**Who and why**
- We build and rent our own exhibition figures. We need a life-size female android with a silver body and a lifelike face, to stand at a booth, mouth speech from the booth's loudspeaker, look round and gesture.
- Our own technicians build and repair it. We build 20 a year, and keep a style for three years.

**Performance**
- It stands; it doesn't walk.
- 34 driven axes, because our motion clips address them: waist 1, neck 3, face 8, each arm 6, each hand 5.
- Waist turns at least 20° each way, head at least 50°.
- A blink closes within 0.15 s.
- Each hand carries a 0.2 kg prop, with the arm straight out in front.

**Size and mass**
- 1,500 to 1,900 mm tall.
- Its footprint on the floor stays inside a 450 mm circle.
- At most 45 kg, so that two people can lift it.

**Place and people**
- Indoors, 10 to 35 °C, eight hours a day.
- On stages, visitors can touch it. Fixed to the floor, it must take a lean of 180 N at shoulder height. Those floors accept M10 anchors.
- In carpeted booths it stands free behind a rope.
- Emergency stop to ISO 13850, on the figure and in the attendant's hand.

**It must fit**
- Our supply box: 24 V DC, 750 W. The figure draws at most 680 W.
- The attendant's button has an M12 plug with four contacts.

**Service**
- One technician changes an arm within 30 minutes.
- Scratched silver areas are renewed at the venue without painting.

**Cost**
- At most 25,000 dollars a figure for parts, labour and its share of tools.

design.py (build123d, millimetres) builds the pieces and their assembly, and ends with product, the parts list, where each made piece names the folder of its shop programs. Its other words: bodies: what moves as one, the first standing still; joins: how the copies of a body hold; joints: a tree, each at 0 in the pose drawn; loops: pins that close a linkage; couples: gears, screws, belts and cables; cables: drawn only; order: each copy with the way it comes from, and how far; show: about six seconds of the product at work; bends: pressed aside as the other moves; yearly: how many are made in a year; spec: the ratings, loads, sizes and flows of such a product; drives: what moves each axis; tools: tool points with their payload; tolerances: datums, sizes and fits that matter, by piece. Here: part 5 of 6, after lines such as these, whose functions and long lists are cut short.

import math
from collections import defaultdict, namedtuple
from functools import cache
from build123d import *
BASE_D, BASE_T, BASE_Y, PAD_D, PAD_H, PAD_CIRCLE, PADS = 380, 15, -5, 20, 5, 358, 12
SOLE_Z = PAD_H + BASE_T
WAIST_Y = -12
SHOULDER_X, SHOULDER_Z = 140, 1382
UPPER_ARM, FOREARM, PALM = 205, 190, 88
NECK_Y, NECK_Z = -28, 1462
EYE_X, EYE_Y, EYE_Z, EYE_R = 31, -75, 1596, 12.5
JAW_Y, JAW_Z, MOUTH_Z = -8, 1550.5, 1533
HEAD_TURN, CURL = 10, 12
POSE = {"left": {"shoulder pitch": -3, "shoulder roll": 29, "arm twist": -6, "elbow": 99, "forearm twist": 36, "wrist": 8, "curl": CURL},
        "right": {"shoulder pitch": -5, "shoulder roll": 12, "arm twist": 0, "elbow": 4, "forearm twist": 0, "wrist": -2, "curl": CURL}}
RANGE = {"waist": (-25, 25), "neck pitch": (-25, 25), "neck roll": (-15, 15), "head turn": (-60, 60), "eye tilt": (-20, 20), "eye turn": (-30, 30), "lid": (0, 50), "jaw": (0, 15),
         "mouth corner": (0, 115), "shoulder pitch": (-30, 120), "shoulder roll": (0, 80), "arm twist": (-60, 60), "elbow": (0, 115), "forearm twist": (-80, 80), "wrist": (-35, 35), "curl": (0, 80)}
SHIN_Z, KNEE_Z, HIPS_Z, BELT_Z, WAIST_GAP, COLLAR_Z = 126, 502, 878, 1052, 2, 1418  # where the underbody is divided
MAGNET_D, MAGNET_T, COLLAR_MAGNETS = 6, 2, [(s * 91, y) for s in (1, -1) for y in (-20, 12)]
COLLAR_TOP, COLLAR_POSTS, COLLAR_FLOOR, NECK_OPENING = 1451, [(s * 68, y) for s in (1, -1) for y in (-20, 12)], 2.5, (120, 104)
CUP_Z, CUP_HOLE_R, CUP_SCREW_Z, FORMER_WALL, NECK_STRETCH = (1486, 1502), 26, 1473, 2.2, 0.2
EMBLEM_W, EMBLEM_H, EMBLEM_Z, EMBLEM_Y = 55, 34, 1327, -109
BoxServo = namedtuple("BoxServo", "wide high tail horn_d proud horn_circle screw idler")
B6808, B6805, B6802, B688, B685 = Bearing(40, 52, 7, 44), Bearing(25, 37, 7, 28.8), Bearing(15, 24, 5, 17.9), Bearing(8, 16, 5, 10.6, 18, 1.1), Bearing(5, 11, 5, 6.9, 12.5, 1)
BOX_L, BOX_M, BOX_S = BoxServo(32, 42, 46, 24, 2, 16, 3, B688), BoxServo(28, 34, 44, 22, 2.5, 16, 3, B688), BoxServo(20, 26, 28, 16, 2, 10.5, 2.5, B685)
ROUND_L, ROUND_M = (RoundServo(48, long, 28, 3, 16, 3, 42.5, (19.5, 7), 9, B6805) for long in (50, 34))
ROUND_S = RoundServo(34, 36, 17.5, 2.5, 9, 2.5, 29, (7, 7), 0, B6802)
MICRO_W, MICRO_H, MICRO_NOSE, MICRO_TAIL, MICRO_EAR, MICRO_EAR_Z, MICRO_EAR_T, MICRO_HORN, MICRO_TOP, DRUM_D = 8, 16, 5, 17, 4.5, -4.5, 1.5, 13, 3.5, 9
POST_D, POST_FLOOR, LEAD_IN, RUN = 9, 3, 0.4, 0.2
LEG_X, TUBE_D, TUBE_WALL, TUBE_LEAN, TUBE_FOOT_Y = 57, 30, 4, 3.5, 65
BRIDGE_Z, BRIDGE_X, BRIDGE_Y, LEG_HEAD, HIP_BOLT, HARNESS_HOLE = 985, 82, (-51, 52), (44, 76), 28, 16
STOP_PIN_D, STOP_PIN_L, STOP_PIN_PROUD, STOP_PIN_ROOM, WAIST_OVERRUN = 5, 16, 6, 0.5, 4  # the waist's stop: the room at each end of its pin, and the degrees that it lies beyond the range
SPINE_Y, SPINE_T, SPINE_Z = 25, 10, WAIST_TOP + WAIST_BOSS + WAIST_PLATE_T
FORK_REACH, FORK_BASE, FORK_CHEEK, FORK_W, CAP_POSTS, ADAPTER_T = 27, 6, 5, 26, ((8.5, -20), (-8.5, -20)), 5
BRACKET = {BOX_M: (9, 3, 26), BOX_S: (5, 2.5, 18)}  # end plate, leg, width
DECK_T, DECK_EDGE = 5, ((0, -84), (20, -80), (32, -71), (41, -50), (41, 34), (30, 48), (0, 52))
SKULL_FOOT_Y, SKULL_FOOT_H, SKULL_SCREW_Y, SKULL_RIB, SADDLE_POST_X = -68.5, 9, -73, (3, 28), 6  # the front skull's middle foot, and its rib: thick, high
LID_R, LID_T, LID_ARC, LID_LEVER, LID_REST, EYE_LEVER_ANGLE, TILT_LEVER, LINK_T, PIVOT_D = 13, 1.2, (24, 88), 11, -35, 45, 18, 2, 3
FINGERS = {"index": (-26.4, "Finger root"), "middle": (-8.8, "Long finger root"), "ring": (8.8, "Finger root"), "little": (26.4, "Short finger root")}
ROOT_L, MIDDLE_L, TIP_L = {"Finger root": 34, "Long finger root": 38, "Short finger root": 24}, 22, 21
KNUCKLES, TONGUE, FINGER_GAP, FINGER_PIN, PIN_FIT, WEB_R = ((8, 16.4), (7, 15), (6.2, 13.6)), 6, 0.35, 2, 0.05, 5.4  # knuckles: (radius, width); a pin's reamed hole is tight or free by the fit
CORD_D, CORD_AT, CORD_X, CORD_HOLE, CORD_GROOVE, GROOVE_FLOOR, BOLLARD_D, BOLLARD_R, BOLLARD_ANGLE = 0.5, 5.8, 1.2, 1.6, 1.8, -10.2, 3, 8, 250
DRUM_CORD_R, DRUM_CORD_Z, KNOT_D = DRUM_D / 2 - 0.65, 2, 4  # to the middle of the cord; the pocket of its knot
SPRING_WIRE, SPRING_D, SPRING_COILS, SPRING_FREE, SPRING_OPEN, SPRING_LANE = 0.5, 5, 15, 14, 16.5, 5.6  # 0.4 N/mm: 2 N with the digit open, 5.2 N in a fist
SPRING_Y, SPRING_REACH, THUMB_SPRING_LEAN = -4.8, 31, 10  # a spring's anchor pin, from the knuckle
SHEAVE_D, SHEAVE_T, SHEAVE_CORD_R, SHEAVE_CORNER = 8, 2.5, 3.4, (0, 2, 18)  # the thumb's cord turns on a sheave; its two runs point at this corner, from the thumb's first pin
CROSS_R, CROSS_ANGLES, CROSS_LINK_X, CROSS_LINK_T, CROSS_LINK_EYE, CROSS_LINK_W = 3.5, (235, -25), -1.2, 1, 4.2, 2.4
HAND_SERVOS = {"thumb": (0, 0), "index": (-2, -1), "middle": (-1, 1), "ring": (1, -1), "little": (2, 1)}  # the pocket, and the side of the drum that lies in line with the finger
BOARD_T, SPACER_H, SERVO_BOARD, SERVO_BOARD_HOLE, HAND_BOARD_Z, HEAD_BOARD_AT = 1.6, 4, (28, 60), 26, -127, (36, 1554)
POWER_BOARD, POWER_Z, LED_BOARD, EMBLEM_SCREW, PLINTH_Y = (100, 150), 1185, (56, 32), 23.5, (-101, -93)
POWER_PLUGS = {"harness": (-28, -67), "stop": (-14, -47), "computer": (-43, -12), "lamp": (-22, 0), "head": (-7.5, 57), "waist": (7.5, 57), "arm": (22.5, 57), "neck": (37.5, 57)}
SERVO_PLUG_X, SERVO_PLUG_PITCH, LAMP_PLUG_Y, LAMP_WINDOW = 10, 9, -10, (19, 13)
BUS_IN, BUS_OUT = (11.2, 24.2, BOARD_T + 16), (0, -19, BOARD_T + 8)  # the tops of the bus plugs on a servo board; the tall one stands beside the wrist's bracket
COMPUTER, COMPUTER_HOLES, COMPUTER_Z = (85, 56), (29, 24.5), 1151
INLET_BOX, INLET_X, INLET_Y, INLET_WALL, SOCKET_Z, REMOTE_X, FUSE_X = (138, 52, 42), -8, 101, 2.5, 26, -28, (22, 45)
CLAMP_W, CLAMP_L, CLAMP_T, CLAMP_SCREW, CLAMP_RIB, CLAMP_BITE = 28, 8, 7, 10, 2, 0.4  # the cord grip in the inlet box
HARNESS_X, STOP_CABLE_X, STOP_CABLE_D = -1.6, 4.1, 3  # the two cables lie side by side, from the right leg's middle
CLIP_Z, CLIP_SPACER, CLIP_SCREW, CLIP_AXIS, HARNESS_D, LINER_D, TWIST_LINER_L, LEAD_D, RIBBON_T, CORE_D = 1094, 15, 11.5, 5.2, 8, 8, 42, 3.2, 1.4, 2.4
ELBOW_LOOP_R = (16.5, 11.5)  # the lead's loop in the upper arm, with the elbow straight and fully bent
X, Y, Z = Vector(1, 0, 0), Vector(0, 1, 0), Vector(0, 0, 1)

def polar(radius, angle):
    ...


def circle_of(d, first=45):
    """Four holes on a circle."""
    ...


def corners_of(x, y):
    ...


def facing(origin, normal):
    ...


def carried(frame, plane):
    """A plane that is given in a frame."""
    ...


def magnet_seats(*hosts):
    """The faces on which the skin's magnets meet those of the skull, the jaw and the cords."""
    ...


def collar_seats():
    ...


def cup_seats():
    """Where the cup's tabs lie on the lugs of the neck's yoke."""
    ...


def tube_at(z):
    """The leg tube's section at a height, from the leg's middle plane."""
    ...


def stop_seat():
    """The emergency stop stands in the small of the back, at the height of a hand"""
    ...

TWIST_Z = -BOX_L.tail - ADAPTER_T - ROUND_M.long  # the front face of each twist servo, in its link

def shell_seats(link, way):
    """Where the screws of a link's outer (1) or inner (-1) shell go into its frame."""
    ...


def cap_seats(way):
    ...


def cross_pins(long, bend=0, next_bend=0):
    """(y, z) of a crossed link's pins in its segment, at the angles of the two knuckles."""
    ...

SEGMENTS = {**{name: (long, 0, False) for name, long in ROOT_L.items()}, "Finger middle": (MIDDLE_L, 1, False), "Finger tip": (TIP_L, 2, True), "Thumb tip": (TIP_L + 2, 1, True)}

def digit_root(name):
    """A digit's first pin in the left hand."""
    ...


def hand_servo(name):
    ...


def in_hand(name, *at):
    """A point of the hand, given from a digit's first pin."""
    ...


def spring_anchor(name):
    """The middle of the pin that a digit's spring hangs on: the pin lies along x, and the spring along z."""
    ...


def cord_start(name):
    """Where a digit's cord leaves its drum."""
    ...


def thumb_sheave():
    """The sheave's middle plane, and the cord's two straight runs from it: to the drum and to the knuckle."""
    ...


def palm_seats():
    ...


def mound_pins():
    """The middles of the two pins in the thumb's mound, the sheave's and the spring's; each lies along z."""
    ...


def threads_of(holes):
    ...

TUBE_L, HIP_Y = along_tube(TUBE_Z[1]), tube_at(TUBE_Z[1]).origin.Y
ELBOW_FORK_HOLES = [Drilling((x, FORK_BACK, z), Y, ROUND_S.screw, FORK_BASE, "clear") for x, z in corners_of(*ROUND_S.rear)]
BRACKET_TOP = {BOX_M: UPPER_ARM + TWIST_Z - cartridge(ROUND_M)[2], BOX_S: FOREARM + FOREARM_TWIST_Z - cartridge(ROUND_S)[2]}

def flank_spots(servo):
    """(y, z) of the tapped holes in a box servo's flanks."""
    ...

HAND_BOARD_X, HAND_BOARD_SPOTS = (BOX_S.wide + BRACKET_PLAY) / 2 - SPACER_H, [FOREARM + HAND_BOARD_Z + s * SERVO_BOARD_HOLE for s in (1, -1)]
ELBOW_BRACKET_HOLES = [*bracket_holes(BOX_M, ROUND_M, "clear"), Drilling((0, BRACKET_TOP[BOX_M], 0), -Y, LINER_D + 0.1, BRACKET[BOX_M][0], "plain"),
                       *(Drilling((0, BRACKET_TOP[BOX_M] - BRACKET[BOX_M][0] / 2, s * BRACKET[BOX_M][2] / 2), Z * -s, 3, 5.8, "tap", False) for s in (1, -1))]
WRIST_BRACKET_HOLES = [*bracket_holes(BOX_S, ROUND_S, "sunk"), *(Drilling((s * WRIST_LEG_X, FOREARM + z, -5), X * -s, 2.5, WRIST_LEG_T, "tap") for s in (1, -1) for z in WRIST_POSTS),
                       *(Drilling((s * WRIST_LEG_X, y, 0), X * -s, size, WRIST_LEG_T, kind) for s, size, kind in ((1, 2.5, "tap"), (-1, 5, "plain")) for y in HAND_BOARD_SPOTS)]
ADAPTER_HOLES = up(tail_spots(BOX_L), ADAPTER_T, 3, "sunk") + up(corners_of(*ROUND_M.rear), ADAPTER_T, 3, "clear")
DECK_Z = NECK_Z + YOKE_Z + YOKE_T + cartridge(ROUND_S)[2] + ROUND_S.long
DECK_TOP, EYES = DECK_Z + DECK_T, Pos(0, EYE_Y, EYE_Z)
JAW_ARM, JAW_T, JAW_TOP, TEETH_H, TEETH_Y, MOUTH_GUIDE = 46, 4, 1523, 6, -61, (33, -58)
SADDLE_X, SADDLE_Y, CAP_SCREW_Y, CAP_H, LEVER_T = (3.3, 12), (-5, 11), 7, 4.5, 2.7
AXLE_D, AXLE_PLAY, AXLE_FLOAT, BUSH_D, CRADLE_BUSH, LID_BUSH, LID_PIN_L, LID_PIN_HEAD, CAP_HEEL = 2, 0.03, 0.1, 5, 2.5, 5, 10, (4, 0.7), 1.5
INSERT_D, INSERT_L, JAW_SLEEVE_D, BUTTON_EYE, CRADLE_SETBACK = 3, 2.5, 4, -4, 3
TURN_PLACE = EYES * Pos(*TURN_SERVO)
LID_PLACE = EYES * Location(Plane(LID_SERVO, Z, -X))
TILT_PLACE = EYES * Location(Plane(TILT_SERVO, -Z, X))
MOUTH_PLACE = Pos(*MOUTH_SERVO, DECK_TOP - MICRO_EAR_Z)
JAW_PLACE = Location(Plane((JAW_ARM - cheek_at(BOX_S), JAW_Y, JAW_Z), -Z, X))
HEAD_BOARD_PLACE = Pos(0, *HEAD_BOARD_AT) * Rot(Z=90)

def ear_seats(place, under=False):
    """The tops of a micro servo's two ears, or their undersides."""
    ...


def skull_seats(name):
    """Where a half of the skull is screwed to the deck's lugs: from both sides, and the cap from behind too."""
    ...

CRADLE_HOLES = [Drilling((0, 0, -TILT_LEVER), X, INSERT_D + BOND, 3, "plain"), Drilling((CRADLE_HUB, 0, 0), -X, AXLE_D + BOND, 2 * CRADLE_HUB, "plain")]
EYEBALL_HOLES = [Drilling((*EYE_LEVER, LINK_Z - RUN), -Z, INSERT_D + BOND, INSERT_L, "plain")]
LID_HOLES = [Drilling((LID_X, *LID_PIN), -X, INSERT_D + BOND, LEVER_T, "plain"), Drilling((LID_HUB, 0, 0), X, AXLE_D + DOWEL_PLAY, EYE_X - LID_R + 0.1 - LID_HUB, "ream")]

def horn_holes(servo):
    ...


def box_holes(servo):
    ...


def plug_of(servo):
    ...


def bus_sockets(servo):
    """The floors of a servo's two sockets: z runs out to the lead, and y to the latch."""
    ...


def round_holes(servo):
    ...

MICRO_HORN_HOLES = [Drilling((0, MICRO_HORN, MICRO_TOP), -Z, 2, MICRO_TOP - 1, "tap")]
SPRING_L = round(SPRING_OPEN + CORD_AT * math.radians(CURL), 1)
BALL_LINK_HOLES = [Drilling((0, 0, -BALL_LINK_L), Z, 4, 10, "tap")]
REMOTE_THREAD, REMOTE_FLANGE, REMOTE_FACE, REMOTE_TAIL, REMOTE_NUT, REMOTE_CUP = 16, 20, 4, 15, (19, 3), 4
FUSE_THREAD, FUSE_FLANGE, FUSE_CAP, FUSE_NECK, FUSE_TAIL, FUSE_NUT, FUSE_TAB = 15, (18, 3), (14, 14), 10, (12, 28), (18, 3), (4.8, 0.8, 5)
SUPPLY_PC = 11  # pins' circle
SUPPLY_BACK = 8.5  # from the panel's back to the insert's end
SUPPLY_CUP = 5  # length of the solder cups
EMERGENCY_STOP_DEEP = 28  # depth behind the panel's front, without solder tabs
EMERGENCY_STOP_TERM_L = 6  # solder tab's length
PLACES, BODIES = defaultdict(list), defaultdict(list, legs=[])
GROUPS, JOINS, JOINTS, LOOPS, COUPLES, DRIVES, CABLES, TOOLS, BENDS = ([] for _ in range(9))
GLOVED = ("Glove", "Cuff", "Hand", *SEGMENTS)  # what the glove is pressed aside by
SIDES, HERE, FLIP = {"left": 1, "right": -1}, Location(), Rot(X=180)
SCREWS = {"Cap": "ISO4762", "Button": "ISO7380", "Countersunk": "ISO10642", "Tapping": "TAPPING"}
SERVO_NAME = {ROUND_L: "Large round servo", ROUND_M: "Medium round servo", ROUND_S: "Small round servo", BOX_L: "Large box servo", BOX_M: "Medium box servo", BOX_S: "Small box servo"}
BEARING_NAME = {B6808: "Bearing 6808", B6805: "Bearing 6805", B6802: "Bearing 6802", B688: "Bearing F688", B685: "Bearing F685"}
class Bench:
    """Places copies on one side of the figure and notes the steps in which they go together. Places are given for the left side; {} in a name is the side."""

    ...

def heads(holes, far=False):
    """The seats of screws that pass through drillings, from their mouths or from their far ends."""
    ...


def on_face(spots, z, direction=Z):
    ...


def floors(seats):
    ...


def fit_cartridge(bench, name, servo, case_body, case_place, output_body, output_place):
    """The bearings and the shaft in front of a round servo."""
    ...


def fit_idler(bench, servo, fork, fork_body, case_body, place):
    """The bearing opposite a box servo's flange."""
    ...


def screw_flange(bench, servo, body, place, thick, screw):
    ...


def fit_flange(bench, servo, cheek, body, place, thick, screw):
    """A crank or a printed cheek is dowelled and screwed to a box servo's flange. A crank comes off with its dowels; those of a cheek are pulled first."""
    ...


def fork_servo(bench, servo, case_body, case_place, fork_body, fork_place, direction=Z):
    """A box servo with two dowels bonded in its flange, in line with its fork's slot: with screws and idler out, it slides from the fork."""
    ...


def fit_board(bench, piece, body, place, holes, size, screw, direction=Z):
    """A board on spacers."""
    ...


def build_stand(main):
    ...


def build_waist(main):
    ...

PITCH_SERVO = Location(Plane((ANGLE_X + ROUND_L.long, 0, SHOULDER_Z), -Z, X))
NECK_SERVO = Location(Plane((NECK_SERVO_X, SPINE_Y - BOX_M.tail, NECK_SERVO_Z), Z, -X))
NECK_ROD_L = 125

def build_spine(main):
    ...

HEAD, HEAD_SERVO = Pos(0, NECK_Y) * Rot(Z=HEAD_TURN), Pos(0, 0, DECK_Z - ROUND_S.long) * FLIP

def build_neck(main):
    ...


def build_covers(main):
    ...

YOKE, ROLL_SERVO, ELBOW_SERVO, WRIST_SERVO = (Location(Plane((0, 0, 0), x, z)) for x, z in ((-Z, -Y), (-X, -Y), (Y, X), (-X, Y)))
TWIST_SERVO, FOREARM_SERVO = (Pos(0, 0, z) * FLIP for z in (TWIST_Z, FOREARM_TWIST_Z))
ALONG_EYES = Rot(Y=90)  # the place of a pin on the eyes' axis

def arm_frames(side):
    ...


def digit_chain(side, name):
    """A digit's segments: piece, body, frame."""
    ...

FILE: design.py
def press_pin(bench, long, host, body, frame, at=(0, 0), direction=Z):
    JOINS.append([bench.fit(f"Dowel 2x{long}", body, frame * Pos(0, *at) * Rot(Y=90) * Pos(0, 0, -long / 2), direction, 30), host, "press"])


def build_digit(hand, name):
    """A digit goes together from its tip: each segment slides over its link and is pinned."""
    side, (first, second) = hand.side, cross_pins(0)
    chain, s = digit_chain(side, name), SIDES[side]
    bearers = [("{} hand", arm_frames(side)["hand"] * digit_root(name)), *((body, frame) for _, body, frame in chain)]
    for k, (_, body, frame) in enumerate(chain):
        hand.hinge(body, bearers[k][0], body, frame, X, None if k else RANGE["curl"], CURL)
    inner = link_place = None
    for k, (piece, body, frame) in reversed(list(enumerate(chain))):
        unit = hand.aside(f"{{}} {name} from knuckle {k + 1}")
        part = unit.fit(piece, body, frame)
        if inner:
            unit.take(inner, link_place, Y, 60)
            end = frame * Pos(0, 0, -SEGMENTS[piece][0])
            press_pin(unit, 14 - 2 * k, part, body, end)
            if k + 2 < len(chain):
                press_pin(unit, 12, part, body, end, first)
        if k:
            before, before_body, before_frame = chain[k - 1]
            root = Pos(before_frame.position) * Rot(*bearers[k - 1][1].orientation)
            start, end = ((f * Pos(s * CROSS_LINK_X, *at)).position for f, at in ((root, first), (frame, second)))
            across = Plane(frame).x_dir
            link_place = Location(Plane(start - across * CROSS_LINK_T / 2, (end - start).cross(across), across))
            unit.fit(before + " link", before_body + " link", link_place, -Y, 20)
            press_pin(unit, TONGUE, part, body, frame, second)
            unit.hinge(before_body + " link", bearers[k - 1][0], before_body + " link", link_place, Z)
            LOOPS.append({"between": [before_body + " link", body], "at": unit.at(Pos(end)), "axis": unit.way(link_place, Z)})
        inner = unit
    return inner


def build_hand(side):
    hand, frame = Bench("{} hand", side), arm_frames(side)["hand"]
    back, pins = hand.fit("Hand {}", "{} hand", frame), ((0, 0), cross_pins(0)[0])
    springs = {name: hand.fit("Return spring", "{} hand", frame * spring_anchor(name) * Pos(0, 0, -FINGER_PIN / 2), Z, 50) for name in HAND_SERVOS}
    hand.fit("Thumb sheave", "{} hand", frame * mound_pins()[0].location, X, 30)
    mound = [hand.fit(f"Dowel 2x{long}", "{} hand", frame * pin.offset(-long / 2).location, Z, 30) for pin, long in zip(mound_pins(), (8, 14))]
    for name, (_, drum_side) in HAND_SERVOS.items():
        place, (_, root, knuckle) = frame * hand_servo(name), digit_chain(side, name)[0]
        servo = hand.step((hand.copy("Micro servo", "{} hand", place), hand.copy("Micro servo drum", f"{side} {name} drum", place)), place)
        hand.take(build_digit(hand, name), knuckle, -Z, 40)
        hand.hinge(f"{side} {name} drum", "{} hand", f"{side} {name} drum", place, Z)
        COUPLES.append({"follows": f"{side} {name} drum", "drive": root, "ratio": round(CORD_AT / DRUM_CORD_R, 2) * (-drum_side or 1), "cable": True})
        hand.drive(root, "curl", servo)
        if name == "thumb":
            for at, long in zip(pins, (16, 14)):
                press_pin(hand, long, back, "{} hand", frame * digit_root(name), at, -Z)
    across = [hand.fit("Knuckle pin", "{} hand", frame * digit_root("index") * Pos(-FINGERS["index"][0], *at) * Rot(Y=90), -Z) for at in (*pins, (SPRING_Y, SPRING_REACH))]
    JOINS.extend([pin, back, "press"] for pin in mound + across)
    JOINS.extend([spring, (mound if name == "thumb" else across)[-1], "linked"] for name, spring in springs.items())  # one eye hangs on the pin, the other on its cord
    hand.fit("Palm {}", "{} hand", frame, -X, 30)
    hand.screws("Tapping", "2.2x9.5", "{} hand", frame, floors(palm_seats()))
    TOOLS.append({"on": back, "at": hand.at(frame, (-20, 0, -70)), "payload_kg": 0.2})
    return hand, back

def put_glove(bench):
    """The glove is pulled over the hand, and a dab of fabric glue keeps each fingertip home; it gives way at each knuckle."""
    side, frames = bench.side, arm_frames(bench.side)
    cuff, hand = bench.copy("Glove cuff {}", "{} cuff", frames["cuff"]), bench.copy("Glove {}", "{} hand", frames["hand"])
    lengths, knuckles = [cuff, hand], [(cuff, hand)]
    for name in ("thumb", *FINGERS):
        chain = [bench.copy("Glove " + piece.lower(), body, frame) for piece, body, frame in digit_chain(side, name)]
        lengths, knuckles = lengths + chain, knuckles + list(zip([hand, *chain], chain))
        JOINS.append([chain[-1], BODIES[digit_chain(side, name)[-1][1]][0], "glue"])
    bench.steps.append({"put": lengths, "in_place": "threaded"})
    body_of = {copy: body for body, copies in BODIES.items() for copy in copies}
    for pair in knuckles:
        for length, other in (pair, pair[::-1]):
            BENDS.extend([length, copy] for copy in BODIES[body_of[other]] if copy.startswith(GLOVED))


def fit_shells(arm, link, frame, screw, ways=(-1, 1)):
    for way in ways:
        arm.fit(f"{link.title()} {'outer' if way > 0 else 'inner'} {{}}", "{} " + link, frame, X * way, 50)
        arm.screws("Button", screw, "{} " + link, frame, floors(shell_seats(link, way)))


def build_forearm(side):
    """The cuff stays open until the hand is on and its five leads are plugged into the board."""
    unit, frames = Bench("{} forearm", side), arm_frames(side)
    forearm, cuff = frames["forearm"], frames["cuff"]
    face, wrist = FOREARM_SERVO, cuff * Pos(0, 0, -FOREARM) * WRIST_SERVO
    fork = unit.fit("Elbow fork", "{} forearm", forearm * ELBOW_SERVO)
    twist = unit.servo(ROUND_S, "{} forearm", forearm * face, "{} cuff", cuff * face)
    unit.plug(ROUND_S, twist, "{} forearm", forearm * face, 0)
    unit.screws("Cap", "M2.5x12", "{} forearm", forearm * ELBOW_SERVO, heads(ELBOW_FORK_HOLES, True))
    fit_cartridge(unit, "{} forearm bearings", ROUND_S, "{} forearm", forearm * face, "{} cuff", cuff * face)
    unit.fit("Wrist bracket", "{} cuff", wrist, -Y)
    unit.screws("Cap", "M2.5x25", "{} cuff", wrist, heads(WRIST_BRACKET_HOLES[:4], True))
    s = SIDES[side]
    board_place = wrist * Location(Plane((s * HAND_BOARD_X, FOREARM + HAND_BOARD_Z, 0), Z * s, X * -s))
    fit_board(unit, "Servo board", "{} cuff", board_place, [(0, t * SERVO_BOARD_HOLE) for t in (1, -1)], "M2.5", 8, X * s)
    drive = unit.aside("{} wrist drive")
    bend = drive.servo(BOX_S, "{} cuff", wrist, "{} hand", frames["hand"] * WRIST_SERVO)
    drive.plug(BOX_S, bend, "{} cuff", wrist, 0)
    unit.take(drive, wrist, -Y, 80)
    unit.screws("Countersunk", "M2.5x8", "{} cuff", wrist, heads(WRIST_BRACKET_HOLES[4:8]))
    unit.axis("{} forearm twist", "{} forearm", "{} cuff", cuff, Z, twist)
    unit.axis("{} wrist", "{} cuff", "{} hand", frames["hand"], Y, bend)
    hand, back = build_hand(side)
    unit.take(hand, frames["hand"], -Z, 60)
    fit_flange(unit, BOX_S, back, "{} hand", frames["hand"] * WRIST_SERVO, POST_FLOOR, "M2.5x8")
    fit_idler(unit, BOX_S, back, "{} hand", "{} cuff", wrist)
    fit_shells(unit, "cuff", cuff, "M2.5x6")
    put_glove(unit)
    return unit, fork, twist


def build_arm(flank, yoke):
    """Each shell goes on after the plugs under it. The arm's lead hangs out of the yoke, so the arm comes off at one plug, with the chest shut."""
    side = flank.side
    arm, frames = flank.aside("{} arm"), arm_frames(side)
    shoulder, deltoid, biceps, forearm = (frames[link] for link in ("shoulder", "deltoid", "biceps", "forearm"))
    adapter, face, elbow = deltoid * Pos(0, 0, -BOX_L.tail - ADAPTER_T), TWIST_SERVO, biceps * Pos(0, 0, -UPPER_ARM) * ELBOW_SERVO
    roll = fork_servo(arm, BOX_L, "{} deltoid", deltoid * ROLL_SERVO, "{} shoulder", shoulder * YOKE)
    arm.fit("Twist adapter", "{} deltoid", adapter, -Z)
    arm.screws("Countersunk", "M3x10", "{} deltoid", adapter, heads(ADAPTER_HOLES[:4]))
    twist = arm.servo(ROUND_M, "{} deltoid", deltoid * face, "{} biceps", biceps * face * Rot(Z=90))
    arm.screws("Cap", "M3x10", "{} deltoid", adapter, heads(ADAPTER_HOLES[4:], True))
    fit_cartridge(arm, "{} twist bearings", ROUND_M, "{} deltoid", deltoid * face, "{} biceps", biceps * face * Rot(Z=90))
    holder = arm.fit("Elbow bracket", "{} biceps", elbow, -Y)
    arm.screws("Cap", "M3x35", "{} biceps", elbow, heads(ELBOW_BRACKET_HOLES[:4], True))
    JOINS.append([arm.fit("Twist liner", "{} biceps", elbow * facing((0, BRACKET_TOP[BOX_M] - BRACKET[BOX_M][0] - 1, 0), Y).location, -Z, 80), holder, "glue"])
    bend = fork_servo(arm, BOX_M, "{} biceps", elbow, "{} forearm", forearm * ELBOW_SERVO, -Y)
    arm.screws("Button", "M3x8", "{} biceps", elbow, heads(ELBOW_BRACKET_HOLES[4:8]))
    arm.plug(BOX_L, roll, "{} deltoid", deltoid * ROLL_SERVO, 0)
    arm.plug(ROUND_M, twist, "{} deltoid", deltoid * face, 0, 1)
    arm.plug(BOX_M, bend, "{} biceps", elbow, 0, 1)
    fit_shells(arm, "deltoid", deltoid, "M3x8", [-1])
    fit_shells(arm, "biceps", biceps, "M3x8")
    arm.axis("{} shoulder roll", "{} shoulder", "{} deltoid", shoulder, -Y, roll)
    arm.axis("{} arm twist", "{} deltoid", "{} biceps", biceps, Z, twist)
    arm.axis("{} elbow", "{} biceps", "{} forearm", forearm, -X, bend)
    unit, fork, forearm_twist = build_forearm(side)
    arm.take(unit, forearm, -Z, 60)
    screw_flange(arm, BOX_M, "{} forearm", forearm * ELBOW_SERVO, FORK_CHEEK, "M3x10")
    fit_idler(arm, BOX_M, fork, "{} forearm", "{} biceps", elbow)
    arm.plug(ROUND_S, forearm_twist, "{} forearm", forearm * FOREARM_SERVO, 1)
    fit_shells(arm, "forearm", forearm, "M2.5x8")
    flank.take(arm, shoulder, X, 80)
    screw_flange(flank, BOX_L, "{} shoulder", shoulder * YOKE, FORK_CHEEK, "M3x10")
    fit_idler(flank, BOX_L, yoke, "{} shoulder", "{} deltoid", deltoid * ROLL_SERVO)
    flank.plug(BOX_L, roll, "{} deltoid", deltoid * ROLL_SERVO, 1)
    fit_shells(flank, "deltoid", deltoid, "M3x8", [1])
    for name, way in (("front", -1), ("back", 1)):
        flank.fit("Shoulder cap " + name, "{} shoulder", shoulder * Rot(Z=90 - 90 * SIDES[side]), Y * way, 50)
    flank.screws("Button", "M3x8", "{} shoulder", shoulder, floors(cap_seats(1) + cap_seats(-1)))


def put_micro(bench, name, body, place, output="horn", angle=0, direction=Z):
    return bench.step((bench.copy("Micro servo", body, place), bench.copy("Micro servo " + output, name, place * Rot(Z=angle))), place, direction, 40)


def fit_micro(bench, name, body, place, *words):
    servo = put_micro(bench, name, body, place, *words)
    bench.screws("Tapping", "2.2x6.5", body, HERE, ear_seats(place))
    return servo


def put_link(bench, piece, part, place, angle, lever_body, lever_pin, direction=Z):
    """The link from the horn of a servo to a lever. It gives the face on the horn that one of its two screws goes into."""
    horn_pin = Plane(place * Rot(Z=angle) * Pos(0, MICRO_HORN, MICRO_TOP))
    link_place = Location(Plane(horn_pin.offset(RUN).origin, (lever_pin.origin - horn_pin.origin).cross(horn_pin.z_dir), horn_pin.z_dir))
    bench.fit(piece, part + " link", link_place, direction, 30)
    bench.hinge(part + " horn", "eyes" if piece == "Eye link" else "head", part + " horn", place, Z)
    bench.hinge(part + " link", part + " horn", part + " link", link_place, Z)
    LOOPS.append({"between": [f"{part} link".format(bench.side), lever_body.format(bench.side)], "at": bench.at(lever_pin.location), "axis": bench.way(link_place, Z)})
    return horn_pin


def pivot(bench, body, pin):
    """The sleeve that a link turns on, and the screw that clamps it."""
    bench.fit("Pivot sleeve", body, pin.location, Z, 20)
    bench.screws("Cap", "M2x5", body, HERE, [pin.offset(LINK_T + 2 * RUN)])


def with_insert(bench, piece, body, place, pin):
    """A printed lever, on a bench of its own, with the brass insert for its link's screw; resin doesn't melt, so the knurl is set in epoxy."""
    unit = bench.aside(piece.lower())
    lever = unit.fit(piece, body, place)
    JOINS.append([unit.fit("Insert", body, pin.location, Z, 10), lever, "glue"])
    return unit, lever


def build_eyes(eyes):
    centre = EYES * Pos(EYE_X, 0, 0)
    lever, tilt_lever = carried(centre, heads(EYEBALL_HOLES)[0]), carried(EYES, heads(CRADLE_HOLES)[0])
    cradle = eyes.fit("Eye cradle", "eyes", EYES)
    JOINS.append([eyes.fit("Insert", "eyes", tilt_lever.location, Z, 10), cradle, "glue"])
    JOINS.append([eyes.fit("Dowel 2x12", "eyes", EYES * ALONG_EYES * Pos(0, 0, -6), Z, 12), cradle, "glue"])
    for one in eyes.both():
        one.fit("Cradle bush", "head", EYES * ALONG_EYES * Pos(0, 0, SADDLE_X[0]), Z, 8)
        unit, ball = with_insert(one, "Eyeball {}", "{} eye", centre, lever)
        one.take(unit, centre, -Y, 30)
        JOINS.extend([[one.fit("Dowel 2x24", "{} eye", centre * Pos(0, 0, -12), Z, 30), ball, "glue"], [one.fit("Iris", "{} eye", centre, -Y, 20), ball, "glue"]])
        one.axis("{} eye turn", "eyes", "{} eye", centre, Z * SIDES[one.side], fit_micro(one, "{} eye horn", "eyes", TURN_PLACE, "horn", -EYE_LEVER_ANGLE))
        pivot(one, "{} eye horn", put_link(one, "Eye link", "{} eye", TURN_PLACE, -EYE_LEVER_ANGLE, "{} eye", lever))
        pivot(one, "{} eye", lever)
    horn_pin = put_link(eyes, "Tilt link", "tilt", TILT_PLACE, 90, "eyes", tilt_lever, -Z)
    pivot(eyes, "eyes", tilt_lever)
    return horn_pin


def build_deck(deck):
    plate = deck.fit("Servo deck", "head", HERE)
    JOINS.append([deck.fit("Tooth row", "head", Pos(0, TEETH_Y, DECK_Z - TEETH_H), -Z), plate, "glue"])
    for one in deck.both():
        one.axis("{} mouth corner", "head", "{} mouth drum", MOUTH_PLACE, Z, fit_micro(one, "{} mouth drum", "head", MOUTH_PLACE, "drum"))
        unit = one.aside("{} lid drive")
        one.axis("{} lid", "head", "{} lid", EYES, X, put_micro(unit, "{} lid horn", "head", LID_PLACE, "horn", -LID_REST))
        pivot(unit, "{} lid horn", put_link(unit, "Lid link", "{} lid", LID_PLACE, -LID_REST, "{} lid", carried(EYES, heads(LID_HOLES)[0])))
        one.take(unit, HERE, Z, 70)
        one.screws("Tapping", "2.2x6.5", "head", HERE, ear_seats(LID_PLACE, True))
    servo = deck.servo(BOX_S, "head", JAW_PLACE, "jaw", JAW_PLACE, -X)
    deck.plug(BOX_S, servo, "head", JAW_PLACE, 1)
    deck.axis("jaw", "head", "jaw", JAW_PLACE, Z, servo)
    deck.screws("Button", "M2.5x10", "head", JAW_PLACE, [facing((BOX_S.wide / 2 + DECK_T, y, z), X) for y, z in flank_spots(BOX_S)])
    deck.fit("Servo board", "head", HEAD_BOARD_PLACE)
    deck.screws("Tapping", "2.2x6.5", "head", HEAD_BOARD_PLACE, on_face([(0, s * SERVO_BOARD_HOLE) for s in (1, -1)], BOARD_T))


def build_head(main):
    deck, eyes, mandible = main.aside("deck"), main.aside("eyes"), main.aside("jaw")
    build_deck(deck)
    main.take(deck, HERE)
    main.screws("Button", "M2.5x10", "head", HERE, on_face(corners_of(*ROUND_S.rear), DECK_TOP))
    main.axis("eye tilt", "head", "eyes", EYES, X, fit_micro(main, "tilt horn", "head", TILT_PLACE, "horn", 90, -X))
    horn_pin = build_eyes(eyes)
    main.lead_in(eyes, Z * 8, Y * 16, Z * 50)
    pivot(main, "tilt horn", horn_pin)
    cap, lid_lever = EYES * Pos(sum(SADDLE_X) / 2, 0, 0), carried(EYES, heads(LID_HOLES)[0])
    for one in main.both():
        (unit, lid), seat = with_insert(one, "Eyelid {}", "{} lid", EYES, lid_lever), EYES * ALONG_EYES * Pos(0, 0, SADDLE_X[1] - LID_BUSH)
        unit.fit("Lid bush", "head", seat, -Z, 10)
        JOINS.append([unit.fit("Lid pin", "{} lid", seat * Pos(0, 0, -AXLE_FLOAT / 2), -Z, 15), lid, "glue"])
        one.take(unit, EYES, Z, 40)
        one.fit("Axle cap", "head", cap, Z, 30)
        one.screws("Tapping", "2.2x9.5", "head", cap, on_face([(0, CAP_SCREW_Y)], CAP_H))
        pivot(one, "{} lid", lid_lever)
    skull = main.fit("Skull front", "head", HERE, -Y)
    main.screws("Tapping", "2.9x9.5", "head", HERE, floors(skull_seats("front")))
    main.screws("Tapping", "2.9x13", "head", HERE, on_face([(0, SKULL_SCREW_Y)], DECK_Z, -Z))
    jaw = mandible.fit("Jaw", "jaw", HERE)
    JOINS.append([mandible.fit("Tooth row", "jaw", Pos(0, TEETH_Y, JAW_TOP)), jaw, "glue"])
    chin = [bond_magnet(mandible, "jaw", jaw, seat) for seat in magnet_seats("jaw")]
    main.lead_in(mandible, Z * -40, Y * -90)
    fit_flange(main, BOX_S, jaw, "jaw", JAW_PLACE, JAW_T, "M2.5x10")
    idler = facing((RUN - JAW_ARM, JAW_Y, JAW_Z), -X)
    main.fit("Jaw sleeve", "head", idler.location, Z, 20)
    main.screws("Tapping", "2.9x13", "head", HERE, [idler.offset(JAW_T + 2 * RUN)])
    cap = main.fit("Skull cap", "head", HERE, Y)
    main.screws("Tapping", "2.9x9.5", "head", HERE, floors(skull_seats("rear")))
    return skull, cap, [jaw, *chin]


def bond_magnet(bench, body, host, seat):
    magnet = bench.fit("Magnet", body, seat.location * Pos(0, 0, -MAGNET_T), Z, 20)
    JOINS.append([magnet, host, "glue"])
    return magnet


def cast_magnet(bench, body, skin, seat, mate=None):
    """One magnet of each pair is primed and cast into the silicone."""
    magnet = bench.fit("Magnet", body, seat.location, -Z, 20)
    JOINS.extend([[skin, magnet, "overmould"], *[[mate, magnet, "magnet"]] * bool(mate)])
    return magnet


def dress_neck(main):
    main.fit("Collar", "torso", HERE, Z, 140)
    main.screws("Tapping", "2.2x6.5", "torso", HERE, [seat.offset(COLLAR_FLOOR) for seat in collar_seats()])
    cup = main.copy("Neck cup", "neck", HERE)
    main.steps.append({"put": [cup], "path": [[0, 0, 17], [0, 3.5, 0], [0, 0, 100]]})  # it steps round the sockets of the head's servo
    main.screws("Button", "M3x8", "neck", HERE, [seat.offset(POST_FLOOR + 0.5) for seat in cup_seats()])
    group = main.aside("neck skin")
    skin = group.fit("Neck skin", "torso", HERE)
    for seat in on_face(COLLAR_MAGNETS, COLLAR_Z):
        cast_magnet(group, "torso", skin, seat, bond_magnet(main, "torso", "Torso front-1" if seat.origin.Y < 0 else "Torso back-1", seat))
    main.take(group, HERE, Z, 150)
    BENDS.append([skin, cup])
    return skin


def dress_head(main, neck):
    skull, cap, jaw = build_head(main)
    face = main.aside("face skin")
    skin = face.fit("Face skin", "head", HERE)
    for seat in magnet_seats("skull"):
        cast_magnet(face, "head", skin, seat, bond_magnet(main, "head", skull, seat))
    for seat in magnet_seats("jaw"):  # these hold the lower lip to the jaw's magnets; the skin is drawn with the mouth shut
        cast_magnet(face, "head", skin, seat)
    for side, seat in zip(SIDES, magnet_seats("cord")):
        button = main.aside(side + " cord button")
        cast_magnet(face, "head", skin, seat, bond_magnet(button, "head", button.fit("Cord button", "head", seat.location), seat))
        face.take(button, seat.location, -Z, 15)
    main.take(face, HERE, -Y, 150)
    BENDS.extend([*([skin, copy] for copy in jaw), [neck, skin]])
    JOINS.extend([main.fit(f"{hair} {side}", "head", HERE, -Y, 20), skin, "glue"] for hair in ("Lash", "Brow") for side in SIDES)  # with silicone adhesive
    JOINS.append([main.fit("Wig", "head", HERE, Z, 300), cap, "rests"])  # its net cap is held by hook-and-loop tape


ANDROID = Bench()
build_stand(ANDROID)
build_waist(ANDROID)
YOKES = build_spine(ANDROID)
build_neck(ANDROID)
build_covers(ANDROID)
for one_side in ANDROID.both():
    build_arm(one_side, YOKES[one_side.side])
dress_head(Bench(frame=HEAD, steps=ANDROID.steps), dress_neck(ANDROID))


# ================================================================ cables and cords
def power_plug(name):
    """Where a cable meets its plug on the power board."""
    x, y = POWER_PLUGS[name]
    return Vector(abs(x), SPINE_Y - SPACER_H - BOARD_T - 8, POWER_Z + y)


def lead_end(servo, place, socket, way, lean=(0, 0, 0)):
    """Where a lead leaves (1) or enters (-1) a servo's plug, and its direction there."""
    top = carried(place, bus_sockets(servo)[socket]).offset(plug_of(servo).long)
    return top.origin, top.z_dir * way + Vector(lean)


def wire_inlet(main):
    """Each plus core of the harness has its own fuse; the minus cores go straight to their pins."""
    jacket, rear = Vector(HARNESS_X - LEG_X, INLET_Y + CLAMP_L + 3, SOLE_Z + SOCKET_Z), INLET_Y + INLET_BOX[1]
    pins = [Vector(x - LEG_X, rear - INLET_WALL - SUPPLY_BACK - SUPPLY_CUP, jacket.Z + z) for x, z in circle_of(SUPPLY_PC)]
    for s, fuse, minus, plus in zip((1, -1), FUSE_X, pins[:2], pins[:1:-1]):
        main.cable(CORE_D, ("legs", HERE, (minus, -Y), (jacket + Vector(s * 1.3, 0, 1.3), -Y)))
        main.cable(CORE_D, ("legs", HERE, (plus, (0, -1, -0.8)), ((plus.X + 16, 124 + 2 * s, 27), X), ((fuse - 24, 113 + 2 * s, 31), (1, 0, 0.3)), ((fuse, rear - FUSE_TAIL[1] - FUSE_TAB[2], jacket.Z), (0.6, 1, 0.5))),
                   finish="red plastic")
        main.cable(CORE_D, ("legs", HERE, ((fuse, rear - FUSE_NECK - 2 * FUSE_TAB[2], jacket.Z - FUSE_THREAD / 2 - 0.7), (-1, 0, -0.4)), ((fuse - 16, 130 - 2 * s, 33), -X), ((-40, 126 - 2 * s, 39), (-1, 0, 0.2)),
                            (jacket + Vector(s * 1.3, 0, -1.3), -Y)), finish="red plastic")


def wire_body(main):
    rise, outward = tube_at(0).z_dir, (0, -1, 0.6)
    left, right = main.both()
    clip = Vector(power_plug("harness").X, SPINE_Y - CLIP_SPACER - CLIP_AXIS, CLIP_Z)
    level, knee = SOLE_Z + SOCKET_Z, Vector(LEG_X, 82, SOLE_Z + SOCKET_Z + 26)  # the cables turn up about the knee
    climb = [*((knee + Vector(0, *polar(26, a)), (0, *polar(1, a - 90))) for a in (270, 225, 180)), (tube_at(150).origin, rise), (tube_at(940).origin, rise), (Vector(LEG_X, HIP_Y, 997), Z)]
    bow = ((43, -10, 1043), (-0.7, -0.1, 1))  # slack for the waist
    right.cable(HARNESS_D, ("legs", HERE, ((LEG_X - HARNESS_X, INLET_Y + CLAMP_L + 3, level), -Y), *((at - X * HARNESS_X, way) for at, way in climb), bow),
                ("torso", HERE, (clip - Z * 5, Z), (clip + Z * 5, Z), (clip + Z * 19, Z)))
    tabs = stop_seat().offset(-EMERGENCY_STOP_DEEP - EMERGENCY_STOP_TERM_L).origin  # the stop's two channels run from the board through the button and the attendant's socket, and back
    right.cable(STOP_CABLE_D, ("legs", HERE, ((-REMOTE_X, INLET_Y + INLET_BOX[1] - REMOTE_TAIL - REMOTE_CUP, level), -Y), ((40, INLET_Y + 21, level), (1, -0.1, 0)),
                               ((LEG_X - STOP_CABLE_X - 1.5, INLET_Y + CLAMP_L, level), -Y), ((LEG_X - STOP_CABLE_X - 1.5, INLET_Y, level), -Y), *((at - X * STOP_CABLE_X, way) for at, way in climb),
                               ((43, 23, 1010), (-0.7, 1, 0.1)), (tabs + Vector(4.4, 0, -5), (-1, 0.3, 0))))
    right.cable(STOP_CABLE_D, ("legs", HERE, (tabs + Vector(4.4, 0, 6), (1, -0.4, 0.2)), ((38, 14, 1024), (0.4, -1, 0)), ((42, -12, 1026), (0, -1, 0.4)), ((40, -27, 1052), (-0.3, 0, 1))),
                ("torso", HERE, ((22, -14, 1084), (-0.4, 0.2, 1)), (power_plug("stop"), (0, 1, 1))))
    left.cable(LEAD_D, ("legs", HERE, lead_end(ROUND_L, Pos(0, WAIST_Y, BRIDGE_Z), 0, 1), ((29.5, -43.5, 965), (0.3, -1, 0.5)), ((25, -57, 986), (-0.1, -0.1, 1)), ((18, -60, 1022), (-0.2, 0, 1))),
               ("torso", HERE, ((4, -58, 1062), (-0.3, 0.3, 1)), ((7, -14, 1140), Z), ((7.5, -12, 1220), Z), (power_plug("waist"), Y)))
    right.cable(3, ("torso", HERE, (power_plug("computer"), (1, -0.5, 0)), ((62, 28, 1173), Y), ((52, 46, 1173), -X), ((COMPUTER[0] / 2, 46, 1173), -X)))
    right.cable(2.5, ("torso", HERE, ((0, PLINTH_Y[1] + 6, EMBLEM_Z + LAMP_PLUG_Y), (0, 1, -1)), ((8, -62, 1262), (0, 0.7, -1)), ((20, -14, 1200), (0, 0.7, -1)), (power_plug("lamp"), (0, 1, -0.3))))
    for one in (left, right):
        one.cable(LEAD_D, ("torso", HERE, (power_plug("neck"), outward), ((54, 3, 1268), (0.4, 0.4, 1)), ((62.5, 20.5, 1301), (-0.1, -0.2, 1)), lead_end(BOX_M, NECK_SERVO, 1, -1, (-0.2, 0, 0.2))))
        one.cable(LEAD_D, ("torso", HERE, lead_end(BOX_M, NECK_SERVO, 0, 1, (0.3, 0, 0.3)), ((63, 18.5, 1338), (0.3, 0.1, 1)), ((65.5, 10, 1352.5), (0, -1, 0.5)), ((62, -10.5, 1353), (-0.2, -1, 0.3)),
                           lead_end(ROUND_L, PITCH_SERVO, 0, -1)))
    left.cable(LEAD_D, ("torso", HERE, (power_plug("head"), outward), ((0, 4, 1268), (0, 0.5, 1)), ((4, 41, 1316), Z), ((9.5, 39, 1372), Z), ((12, 37.5, 1408), (0.3, -0.1, 1)),
                   ((27, 13, 1432), (0.3, -1, 0.8)), ((23, -7, 1458), (-0.4, -0.3, 1))),
               ("neck", Pos(0, NECK_Y), ((18.5, 14, 1484), Z), *(((*polar(CUP_HOLE_R + 3, a), z), (*polar(1, a - 90), 0)) for a, z in ((0, 1497), (-60, 1497), (-120, 1496)))),
               ("head", HEAD, ((*polar(CUP_HOLE_R + 2, 175), 1494), Y), ((*polar(CUP_HOLE_R - 2, 122), 1493), (1, 0.2, 0)), lead_end(ROUND_S, HEAD_SERVO, 0, -1, (0.3, 0, 0))))


def wire_head(main):
    def plug(x, way):
        return x, HEAD_BOARD_AT[0] + way * SERVO_PLUG_X, HEAD_BOARD_AT[1] + BOARD_T + 5

    near, far, (bus_in, bus_out) = SERVO_PLUG_PITCH / 2, 1.5 * SERVO_PLUG_PITCH, ((HEAD_BOARD_PLACE * Pos(at)).position for at in (BUS_IN, BUS_OUT))
    left, right = main.both()
    left.cable(LEAD_D, ("head", HERE, lead_end(ROUND_S, HEAD_SERVO, 1, 1), ((0, 19.5, 1555), Z), ((-1, 20, 1572), (-0.1, 0.1, 1)), ((-13, 34, 1588), (-1, 1.2, 0)), (bus_in, -Z)))
    left.cable(RIBBON_T, ("head", HERE, (bus_out, Z), ((15, 27, 1572), (-0.4, -1, 0)), ((9, 12, 1558), (0, -0.4, -1)), lead_end(BOX_S, JAW_PLACE, 1, -1)))
    right.cable(1.2, ("head", HERE, (plug(near, 1), (0, -0.3, 1)), ((16, 26, 1576), -Y), ((19, 4.7, 1565), -Y)))
    for one in (left, right):
        one.cable(1.2, ("head", HERE, (plug(far, 1), (0.5, -0.3, 1)), ((28, 26, 1570), -Y), ((31, 8, 1565), -Y), ((34, -24, 1564), -Y), ((34, -42.3, 1560), -Y)))
        one.cable(1.2, ("head", HERE, (plug(far, -1), (0.5, -0.3, 1)), ((27, 8, 1567), -Y), ((22, -22, 1563), (-0.4, -1, -0.6)), ((14, -32.3, 1546), (0, -0.6, -1))))
        one.cable(1.2, ("head", HERE, (plug(near, -1), (0, -0.3, 1)), ((22, 6, 1594), (0.2, -1, 0.6)), ((25, -14, 1598), (0, -1, -0.7))), ("eyes", HERE, ((25, -27.3, 1584), -Y)))
        drum, way, guide, eye = MOUTH_PLACE.position + (*polar(DRUM_CORD_R, 60), 2), Vector(*polar(1, -30)), Vector(*MOUTH_GUIDE, DECK_Z), magnet_seats("cord")[0].offset(BUTTON_EYE)
        knot = eye.from_local_coords((0, 1.5, -0.5))
        one.cable(0.5, ("{} mouth drum", HERE, (drum, way)), ("head", HERE, (drum + way * 6, way), (guide + Z * (DECK_T + 0.6) - way * 1.3, way - Z), (guide + Vector(-0.3, -1, 0), (0, -0.6, -1)),
                                                              (knot, knot - guide), (eye.from_local_coords((0, -1)), -eye.y_dir)), finish="white plastic")

def wire_arm(one):
    frames, pose, s = arm_frames(one.side), POSE[one.side], SIDES[one.side]
    shoulder, deltoid, biceps, forearm, cuff, hand = (("{} " + link, frame) for link, frame in frames.items())
    elbow, slot_z, elbow_servo = -UPPER_ARM, -BOX_L.tail - ADAPTER_T / 2, Pos(0, 0, -UPPER_ARM) * ELBOW_SERVO
    bus_in, bus_out = (Vector(s * (z - HAND_BOARD_X), x, HAND_BOARD_Z + y) for x, y, z in (BUS_IN, BUS_OUT))
    # Pitch twists the lead in the liner; for roll it lies in a loose turn over the servo's nose.
    over = 19 + pose["shoulder roll"] / 10
    one.cable(LEAD_D, ("torso", HERE, (power_plug("arm"), (0, -1, 0.6)), ((22, -20, 1285), Z), ((9, 0, 1340), (0, 0.2, 1)), ((9, 0, 1362), Z), ((29, 0, SHOULDER_Z), X), ((104, 0, SHOULDER_Z), X)),
              (*shoulder, ((-29, 0, 0), X), ((-18, 0, 12), (0.5, 0, 1)), ((-1, 1, over + 2), X)), (*deltoid, ((over + 4, 0, -2), (0.2, 0, -1)), ((27, 0, -23), -Z), lead_end(BOX_L, ROLL_SERVO, 1, -1, (0, 0, -0.8))))
    one.cable(LEAD_D, (*deltoid, lead_end(BOX_L, ROLL_SERVO, 0, 1, (0, 0, -0.8)), ((-26.7, 0, -43), -Z), ((-26.7, 2, -53), (0, 0.4, -1)), ((-23.5, 13.5, -65), (0.4, 1, -0.6)), lead_end(ROUND_M, TWIST_SERVO, 1, -1, (0, 0.4, 0))))
    # The upper arm twists it in the hollow servo.
    one.cable(LEAD_D, (*deltoid, lead_end(ROUND_M, TWIST_SERVO, 0, 1, (0, -0.7, 0.2)), ((26.5, 15, -49.5), (-0.1, 0.4, 1)), ((17, 25, -39.5), (-1, 0.6, 0)), ((1.5, 24, slot_z + 2), (-0.9, -1, -0.6)),
                       ((-2, 7, slot_z), (0.3, -1, -0.1)), ((1, -1.5, slot_z - 6.5), (0.1, -0.4, -1)), ((0, 0, TWIST_Z + 10), -Z)),
              (*biceps, ((0, 0, -114), -Z), ((-10, -7, -140), (-1, -0.4, -1.2)), ((-20, -8, -162), -Z), lead_end(BOX_M, elbow_servo, 1, -1, (0.6, 0, 0))))
    # The elbow draws it out of a loop in the bracket.
    r = ELBOW_LOOP_R[0] + (ELBOW_LOOP_R[1] - ELBOW_LOOP_R[0]) * pose["elbow"] / RANGE["elbow"][1]
    loop = [((r - 20.5 + r * u, y, r - 152.5 + r * v), (-v, drift, u)) for (u, v), y, drift in zip(circle_of(2, -90), (5.5, 6, 9.5, 14), (0, 0.1, 0.2, 0.1))]
    one.cable(LEAD_D, (*biceps, lead_end(BOX_M, elbow_servo, 0, 1, (-0.6, 0, 0)), ((-19.4, 6.5, -163), Z), *loop, ((-18.6, 16.2, elbow + 14), -Z)),
              ("{} biceps", frames["forearm"] * Rot(X=pose["elbow"] / 2), ((-16.5, 18, 0), -Z)), (*forearm, ((-16, 17.5, -8), -Z), ((-8, 19, -23), (0.9, 0.1, -1)), lead_end(ROUND_S, FOREARM_SERVO, 1, -1, (0.2, 0, 0))))
    # It passes the forearm's twist in a bight that rolls round the bearings.
    bight = frames["forearm"] * Rot(Z=pose["forearm twist"] / 2 - s * 125)
    one.cable(LEAD_D, (*forearm, lead_end(ROUND_S, FOREARM_SERVO, 0, 1), ((s * 11, 16.5, -77), (s, -0.65, -0.1))),
              ("{} forearm", bight, ((-s * 10, 17, -78), (s, 0.6, 0)), ((0, 19.5, -88.5), -Z), ((-s * 10, 16.5, -99), (-s, -0.6, -0.1))),
              (*cuff, ((s * 18, 5.5, -101), (-0.5 * s, 1, -0.25)), (bus_in, (-s, 0.3, -0.2))))
    one.cable(RIBBON_T, (*cuff, (bus_out, (s, 0, -0.8)), ((s * 5.5, 0, -151), -Z), lead_end(BOX_S, Pos(0, 0, -FOREARM) * WRIST_SERVO, 0, -1, (-1.4 * s, 0, 0))))
    # The five flat leads of the hand lie side by side, with a bow beside their plugs for the wrist.
    one.cable(1.2, (*cuff, ((-s * 2, SERVO_PLUG_X, HAND_BOARD_Z - 1.5 * SERVO_PLUG_PITCH), (0, 0.3, 0.6)), ((-s * 3, 15, -134), (0, 0.5, -0.2)), ((-2.5, 15.6, -150), (0.3, 0, -1)), ((4, 15.3, -163), (0.8, 0, -1)),
                    ((11, 11.5, -174), (0, -0.3, -1)), ((11.2, 0, -FOREARM), (0, -0.3, -1))), (*hand, ((8.5, 0, -9), (-0.6, 0, -1)), ((5, 0, -17), -Z), ((5, 0, -32.5), -Z)))
    for y in (hand_servo(name).position.Y for name in FINGERS):
        one.cable(1.2, (*hand, ((5, y / 4, -22), -Z), ((5, y / 2, -27), Y * y), ((5, y * 0.9, -27.4), (0, y, -8)), ((5, y, -32.5), -Z)))


def string_hand(one):
    """A finger's cord runs straight from drum to pulley, and the thumb's over its sheave. A servo's zero takes up what a cord settles."""
    frame, x, bollard = arm_frames(one.side)["hand"], SIDES[one.side] * CORD_X, polar(BOLLARD_R, BOLLARD_ANGLE)

    def on_pulley(angle, way):
        return (x, *polar(CORD_AT, angle)), (0, *polar(way, angle + 90))

    def to_bollard(way):
        at, along = on_pulley(BOLLARD_ANGLE - way * math.degrees(math.acos(CORD_AT / BOLLARD_R)), way)
        return (at, along), (Vector(x, *bollard) - Vector(along) * (BOLLARD_D + CORD_D) / 2, along)

    for name in HAND_SERVOS:
        (_, body, knuckle), root, start = digit_chain(one.side, name)[0], frame * digit_root(name), cord_start(name)
        runs = [(f"{{}} {name} drum", frame, (start, in_hand(name, x, CORD_AT, 0) - start))]
        if name == "thumb":
            middle, ((onto, _), (off, pulley)) = thumb_sheave()
            top = middle.origin + ((onto + off) / 2 - middle.origin).normalized() * SHEAVE_CORD_R
            runs = [("{} thumb drum", frame, (start, onto - start)), ("{} hand", frame, (onto, onto - start), (top, off - onto), (off, pulley - off))]
        one.cable(CORD_D, *runs, ("{} hand", root, on_pulley(12 if name == "thumb" else -4, -1)), (body, knuckle, on_pulley(-40, -1), *to_bollard(-1)), finish="white plastic")
        one.cable(CORD_D, ("{} hand", frame * spring_anchor(name), ((0, 0, SPRING_L - FINGER_PIN / 2), Z)), ("{} hand", root, on_pulley(176, 1)), (body, knuckle, *to_bollard(1)), finish="white plastic")


wire_inlet(ANDROID)
wire_body(ANDROID)
wire_head(Bench(frame=HEAD))
for one_side in ANDROID.both():
    wire_arm(one_side)
    string_hand(one_side)


def copies(piece, shape):
    return [place * shape for place in PLACES[piece]]


def made(material, finish, *names):
    """Made pieces; {} in a name stands for left and right."""
    return {name: {"folder": name.lower().replace(" ", "_"), "material": material, "finish": finish} for name in dict.fromkeys(n.format(side) for n in names for side in SIDES)}


def servo_pieces(servo, sold_as, grams):
    unit, holes = {"bought": sold_as + ", motor shorted when unpowered", "material": "aluminium 6061-T6"}, box_holes(servo) if isinstance(servo, BoxServo) else round_holes(servo)
    return {SERVO_NAME[servo]: {**unit, "finish": "black anodised aluminium", "grams": grams, "threads": threads_of(holes)},
            SERVO_NAME[servo] + " flange": {**unit, "finish": "aluminium", "grams": round(grams / 12), "threads": threads_of(horn_holes(servo))}}


def panel_thread(d, male, z0, z1, pitch=1):
    return [{"male": male, "d": d, "pitch": pitch, "from": [0, 0, z0], "to": [0, 0, z1]}]


MICRO = {"bought": "digital metal-gear micro servo 6 V, 270 degrees, 0.3 N m and 0.7 A at stall, with potentiometer and overload cut-off", "material": "ABS"}
BALL_LINK, STOP = {"bought": "ball link M4 with 3 mm bore"}, {"bought": "emergency stop button 16 mm, 30 mm head, twist release, 2 NC", "material": "PA6"}
SOCKET = {"bought": "circular power connector, 20 mm panel socket, 4 pins, 250 V, 25 A a pin"}
REMOTE = {"bought": "panel socket M12, A-coded, 4 contacts, M16 body with nut, 250 V 4 A", "material": "brass, nickel plated", "finish": "nickel"}
FUSE = {"bought": "panel fuse holder 6.3 x 32, M15 body with nut, 32 V 20 A, with a 15 A fuse", "material": "PBT-GF30", "finish": "black plastic"}
PIECES = {
    **made("PA12", "silver paint", "Chest frame {}", "Breast frame {}", "Side plate {}", "Upper rib {}", "Lower rib {}", "Flank plate {}", "Waist plate {}", "Belly plate", "Blade plate {}", "Back hatch",
           "Buckle plate", "Groin plate {}", "Hip plate {}", "Seat plate {}", "Thigh plate {}", "Thigh side plate {}", "Thigh low plate {}", "Thigh inner plate {}", "Thigh rear plate {}", "Knee plate {}",
           "Shin plate {}", "Calf plate {}", "Calf inner plate {}", "Calf rear plate {}", "Instep", "Heel", "Shoulder cap front", "Shoulder cap back",
           *(f"{link} {half} {{}}" for link in ("Deltoid", "Biceps", "Forearm", "Cuff") for half in ("inner", "outer")),
           "Hand {}", "Palm {}", *ROOT_L, "Finger middle", "Finger tip", "Thumb tip"),
    **made("PA12", "black plastic", "Shin front {}", "Shin back {}", "Thigh front {}", "Thigh back {}", "Hips front", "Hips back", "Torso front", "Torso back", "Inlet box", "Inlet bush", "Cord clamp", "Skull cap"),
    **made("PA12", "white plastic", "Servo deck", "Skull front", "Jaw", "Eye cradle", "Axle cap", "Cord button", "Collar", "Neck cup"),
    **made("resin", "white plastic", "Knee cap", "Eyeball {}", "Tooth row"), **made("resin", "#2a1a14 plastic", "Iris"), **made("resin", "#d9ab94 plastic", "Eyelid {}"), **made("resin", "#a9bcff opal plastic", "Emblem"),
    **made("silicone", "#e2b8a2 rubber", "Face skin", "Neck skin"),  # Shore 00-30, cured cold; both stretch with jaw, mouth cords and neck, and are drawn at rest
    **made("mild steel S235", "black paint", "Base plate", "Foot plate", "Foot gusset", "Leg tube", "Leg head"), **made("mild steel S235", "blackened steel", "Pelvis bridge", "Spine"),
    **made("stainless steel 304", "stainless steel", "Knuckle pin"), **made("phosphor bronze", "phosphor bronze", *(name + " link" for name, (*_, last) in SEGMENTS.items() if not last)),
    **made("aluminium 6061-T6", "aluminium", "Waist housing", "Waist shaft", "Waist spacer", "Turntable", "Shoulder bracket", "Large housing", "Large shaft", "Small housing", "Small shaft", "Shoulder yoke",
           "Twist adapter", "Elbow bracket", "Elbow fork", "Wrist bracket", "Large idler bush", "Small idler bush", "Neck post", "Neck yoke", "Neck crank"),
    **made("brass C360", "brass", "Neck cross"), **made("acetal (POM)", "white plastic", "Eye link", "Lid link", "Tilt link"),
    **made("FR4", "green plastic", "Power board", "Servo board"), **made("FR4", "white plastic", "Lamp board"),
    **servo_pieces(ROUND_L, "hollow bus servo 24 V, 300:1, 15 N m and 3 A at stall, absolute encoder", 330), **servo_pieces(BOX_L, "bus servo 24 V, 270:1, 10.5 N m and 2.4 A at stall, absolute encoder", 190),
    **servo_pieces(ROUND_M, "hollow bus servo 24 V, 250:1, 7 N m and 1.5 A at stall, absolute encoder", 170), **servo_pieces(BOX_M, "bus servo 24 V, 350:1, 4.5 N m and 1 A at stall, absolute encoder", 85),
    **servo_pieces(ROUND_S, "round bus servo 24 V, 200:1, 3 N m and 0.7 A at stall, absolute encoder", 75), **servo_pieces(BOX_S, "bus servo 24 V, 200:1, 1.5 N m and 0.4 A at stall, absolute encoder", 35),
    "Bus plug": {"bought": "latched crimp housing, 4 ways at 2.5, contacts 8 A for 0.12 to 0.5 mm2 (Nano-Fit)", "material": "PA6", "finish": "black plastic", "grams": 0.8},
    "Small bus plug": {"bought": "latched crimp housing, 4 ways at 2, contacts 3 A for 0.08 to 0.33 mm2 (JST PA)", "material": "PA6", "finish": "white plastic", "grams": 0.3},
    "Micro servo": {**MICRO, "finish": "black plastic", "grams": 9}, "Micro servo drum": {**MICRO, "finish": "white plastic", "grams": 0.3},
    "Micro servo horn": {**MICRO, "material": "aluminium 6061-T6", "finish": "aluminium", "grams": 0.7, "threads": threads_of(MICRO_HORN_HOLES)},
    **{f"{name} {ring} ring": {"bought": name.upper()} for name in (BEARING_NAME[B6805], BEARING_NAME[B6802]) for ring in ("inner", "outer")},
    **{f"{BEARING_NAME[b]} {ring} ring": {"bought": f"flanged ball bearing {b.bore} x {b.outside} x {b.wide}, shielded", "material": "bearing steel 100Cr6", "finish": "steel", "grams": grams}
       for b, grams in ((B688, 2), (B685, 1)) for ring in ("inner", "outer")},
    **{f"Bearing 6808 {ring} ring": {"bought": "thin section bearing 40 x 52 x 7, radial, 3.4 kN", "material": "bearing steel 100Cr6", "finish": "steel", "grams": 16} for ring in ("inner", "outer")},
    # Every screw that goes into metal gets medium thread locker, which is not listed as a join
    **{name: {"bought": f"{SCREWS[name.split()[0]]} {name.split()[2]}", "finish": "blackened steel"} for name in PLACES if " screw " in name},
    "Insert": {"bought": f"INSERT M2x{INSERT_L}"},
    **{name: {"bought": "ISO2338 " + name.split()[1]} for name in PLACES if name.startswith("Dowel")},
    **{f"Spacer {size}": {"bought": f"spacer sleeve {size} x {SPACER_H}", "material": "PA6", "finish": "white plastic", "grams": 0.05} for size in ("M2.5", "M3")},
    "Pivot sleeve": {"bought": "spacer sleeve 2.1 x 3 x 2.4", "material": "brass C360", "finish": "brass", "grams": 0.07},
    "Return spring": {"bought": f"extension spring {SPRING_WIRE} x {SPRING_D}, {SPRING_COILS} coils, free length {SPRING_FREE}, two eyes, 0.4 N/mm, initial tension 1 N", "material": "stainless spring steel 301", "finish": "stainless steel", "grams": 0.3},
    "Thumb sheave": {"bought": f"grooved cord sheave {SHEAVE_D} x {SHEAVE_T}, bore {FINGER_PIN + PIN_FIT}", "material": "brass C360", "finish": "brass", "grams": 0.8},
    "Jaw sleeve": {"bought": "spacer sleeve 3 x 4 x 4.4", "material": "brass C360", "finish": "brass", "grams": 0.2},
    **{name: {"bought": f"oiled sintered bronze bush {AXLE_D} x {BUSH_D} x {long}", "material": "sintered bronze", "finish": "brass", "grams": round(0.11 * long, 2)}
       for name, long in (("Cradle bush", CRADLE_BUSH), ("Lid bush", LID_BUSH))},
    "Lid pin": {"bought": f"headed pin {AXLE_D} h6 x {LID_PIN_L}, ground", "material": "stainless steel 420", "finish": "stainless steel", "grams": 0.3},
    "Spacer M4": {"bought": f"spacer sleeve M4 x {CLIP_SPACER}", "material": "aluminium 6061-T6", "finish": "aluminium", "grams": 1.45},
    "Waist stop pin": {"bought": f"hardened dowel pin {STOP_PIN_D} m6 x {STOP_PIN_L} (ISO 8734)", "material": "bearing steel 100Cr6", "finish": "steel", "grams": 2.4},
    **{name: {"bought": f"nylon tube 8 x 6, {length}", "material": "PA6", "finish": "black plastic", "grams": grams}
       for name, length, grams in (("Cable liner", "cut to length", 2), ("Twist liner", f"cut to {TWIST_LINER_L}", 1))},
    "Harness bush": {"bought": "flanged cable grommet bush 12 x 16 x 10", "material": "PA6", "finish": "black plastic", "grams": 1.2},
    "Harness clip": {"bought": "nylon P-clip 8 mm, 10 wide, M4, black", "material": "PA6", "finish": "black plastic", "grams": 0.6},
    "Rubber foot": {"bought": f"FOOT {PAD_D}x{PAD_H}"}, "Magnet": {"bought": f"MAGNET {MAGNET_D}x{MAGNET_T}"}, "Push rod": {"bought": f"ROD M4x{NECK_ROD_L}"},
    "Ball link": {**BALL_LINK, "material": "PA6-GF30", "finish": "black plastic", "grams": 1, "threads": threads_of(BALL_LINK_HOLES)}, "Link ball": {**BALL_LINK, "material": "brass C360", "finish": "brass", "grams": 1},
    "Supply socket": {**SOCKET, "material": "zinc alloy, nickel plated", "finish": "nickel", "grams": 14.9, "threads": panel_thread(20, True, 0, 13)},
    "Socket insert": {**SOCKET, "material": "phenolic", "finish": "black plastic", "grams": 2.4}, "Socket pins": {**SOCKET, "material": "brass, silver plated", "finish": "brass", "grams": 1.98},
    "Socket nut": {**SOCKET, "material": "brass, nickel plated", "finish": "nickel", "grams": 2.4, "threads": panel_thread(20, False, 2, 4)},
    "Remote stop socket": {**REMOTE, "grams": 21, "threads": panel_thread(REMOTE_THREAD, True, -REMOTE_TAIL, 0, 1.5)},
    "Remote stop nut": {**REMOTE, "grams": 2.8, "threads": panel_thread(REMOTE_THREAD, False, -REMOTE_NUT[1], 0, 1.5)},
    "Fuse holder": {**FUSE, "grams": 10, "threads": panel_thread(FUSE_THREAD, True, -FUSE_NECK, 0)}, "Fuse holder nut": {**FUSE, "grams": 0.5, "threads": panel_thread(FUSE_THREAD, False, -FUSE_NUT[1], 0)},
    "Stop button": {**STOP, "finish": "yellow plastic", "grams": 5, "threads": panel_thread(16, True, -9.5, -0.5)}, "Stop button head": {**STOP, "finish": "red plastic", "grams": 6},
    "Stop button nut": {**STOP, "finish": "grey plastic", "grams": 1.5, "threads": panel_thread(16, False, -5.9, -2)}, "Stop button contacts": {**STOP, "finish": "grey plastic", "grams": 5},
    "Computer": {"bought": "single-board computer 85 x 56, 24 V 10 W, with Wi-Fi, RS-485 port and heat sink", "material": "FR4", "finish": "green plastic", "grams": 75},
    "Wig": {"bought": "shoulder-length wig, synthetic fibre on a net cap", "material": "fabric", "finish": "#1c1514 paint", "grams": 180},
    **{name: {"bought": "thin stretch glove, silver, women's size S", "material": "fabric", "finish": "silver paint", "grams": 4 if name in ("Glove left", "Glove right") else 0.4} for name in PLACES if name.startswith("Glove")},
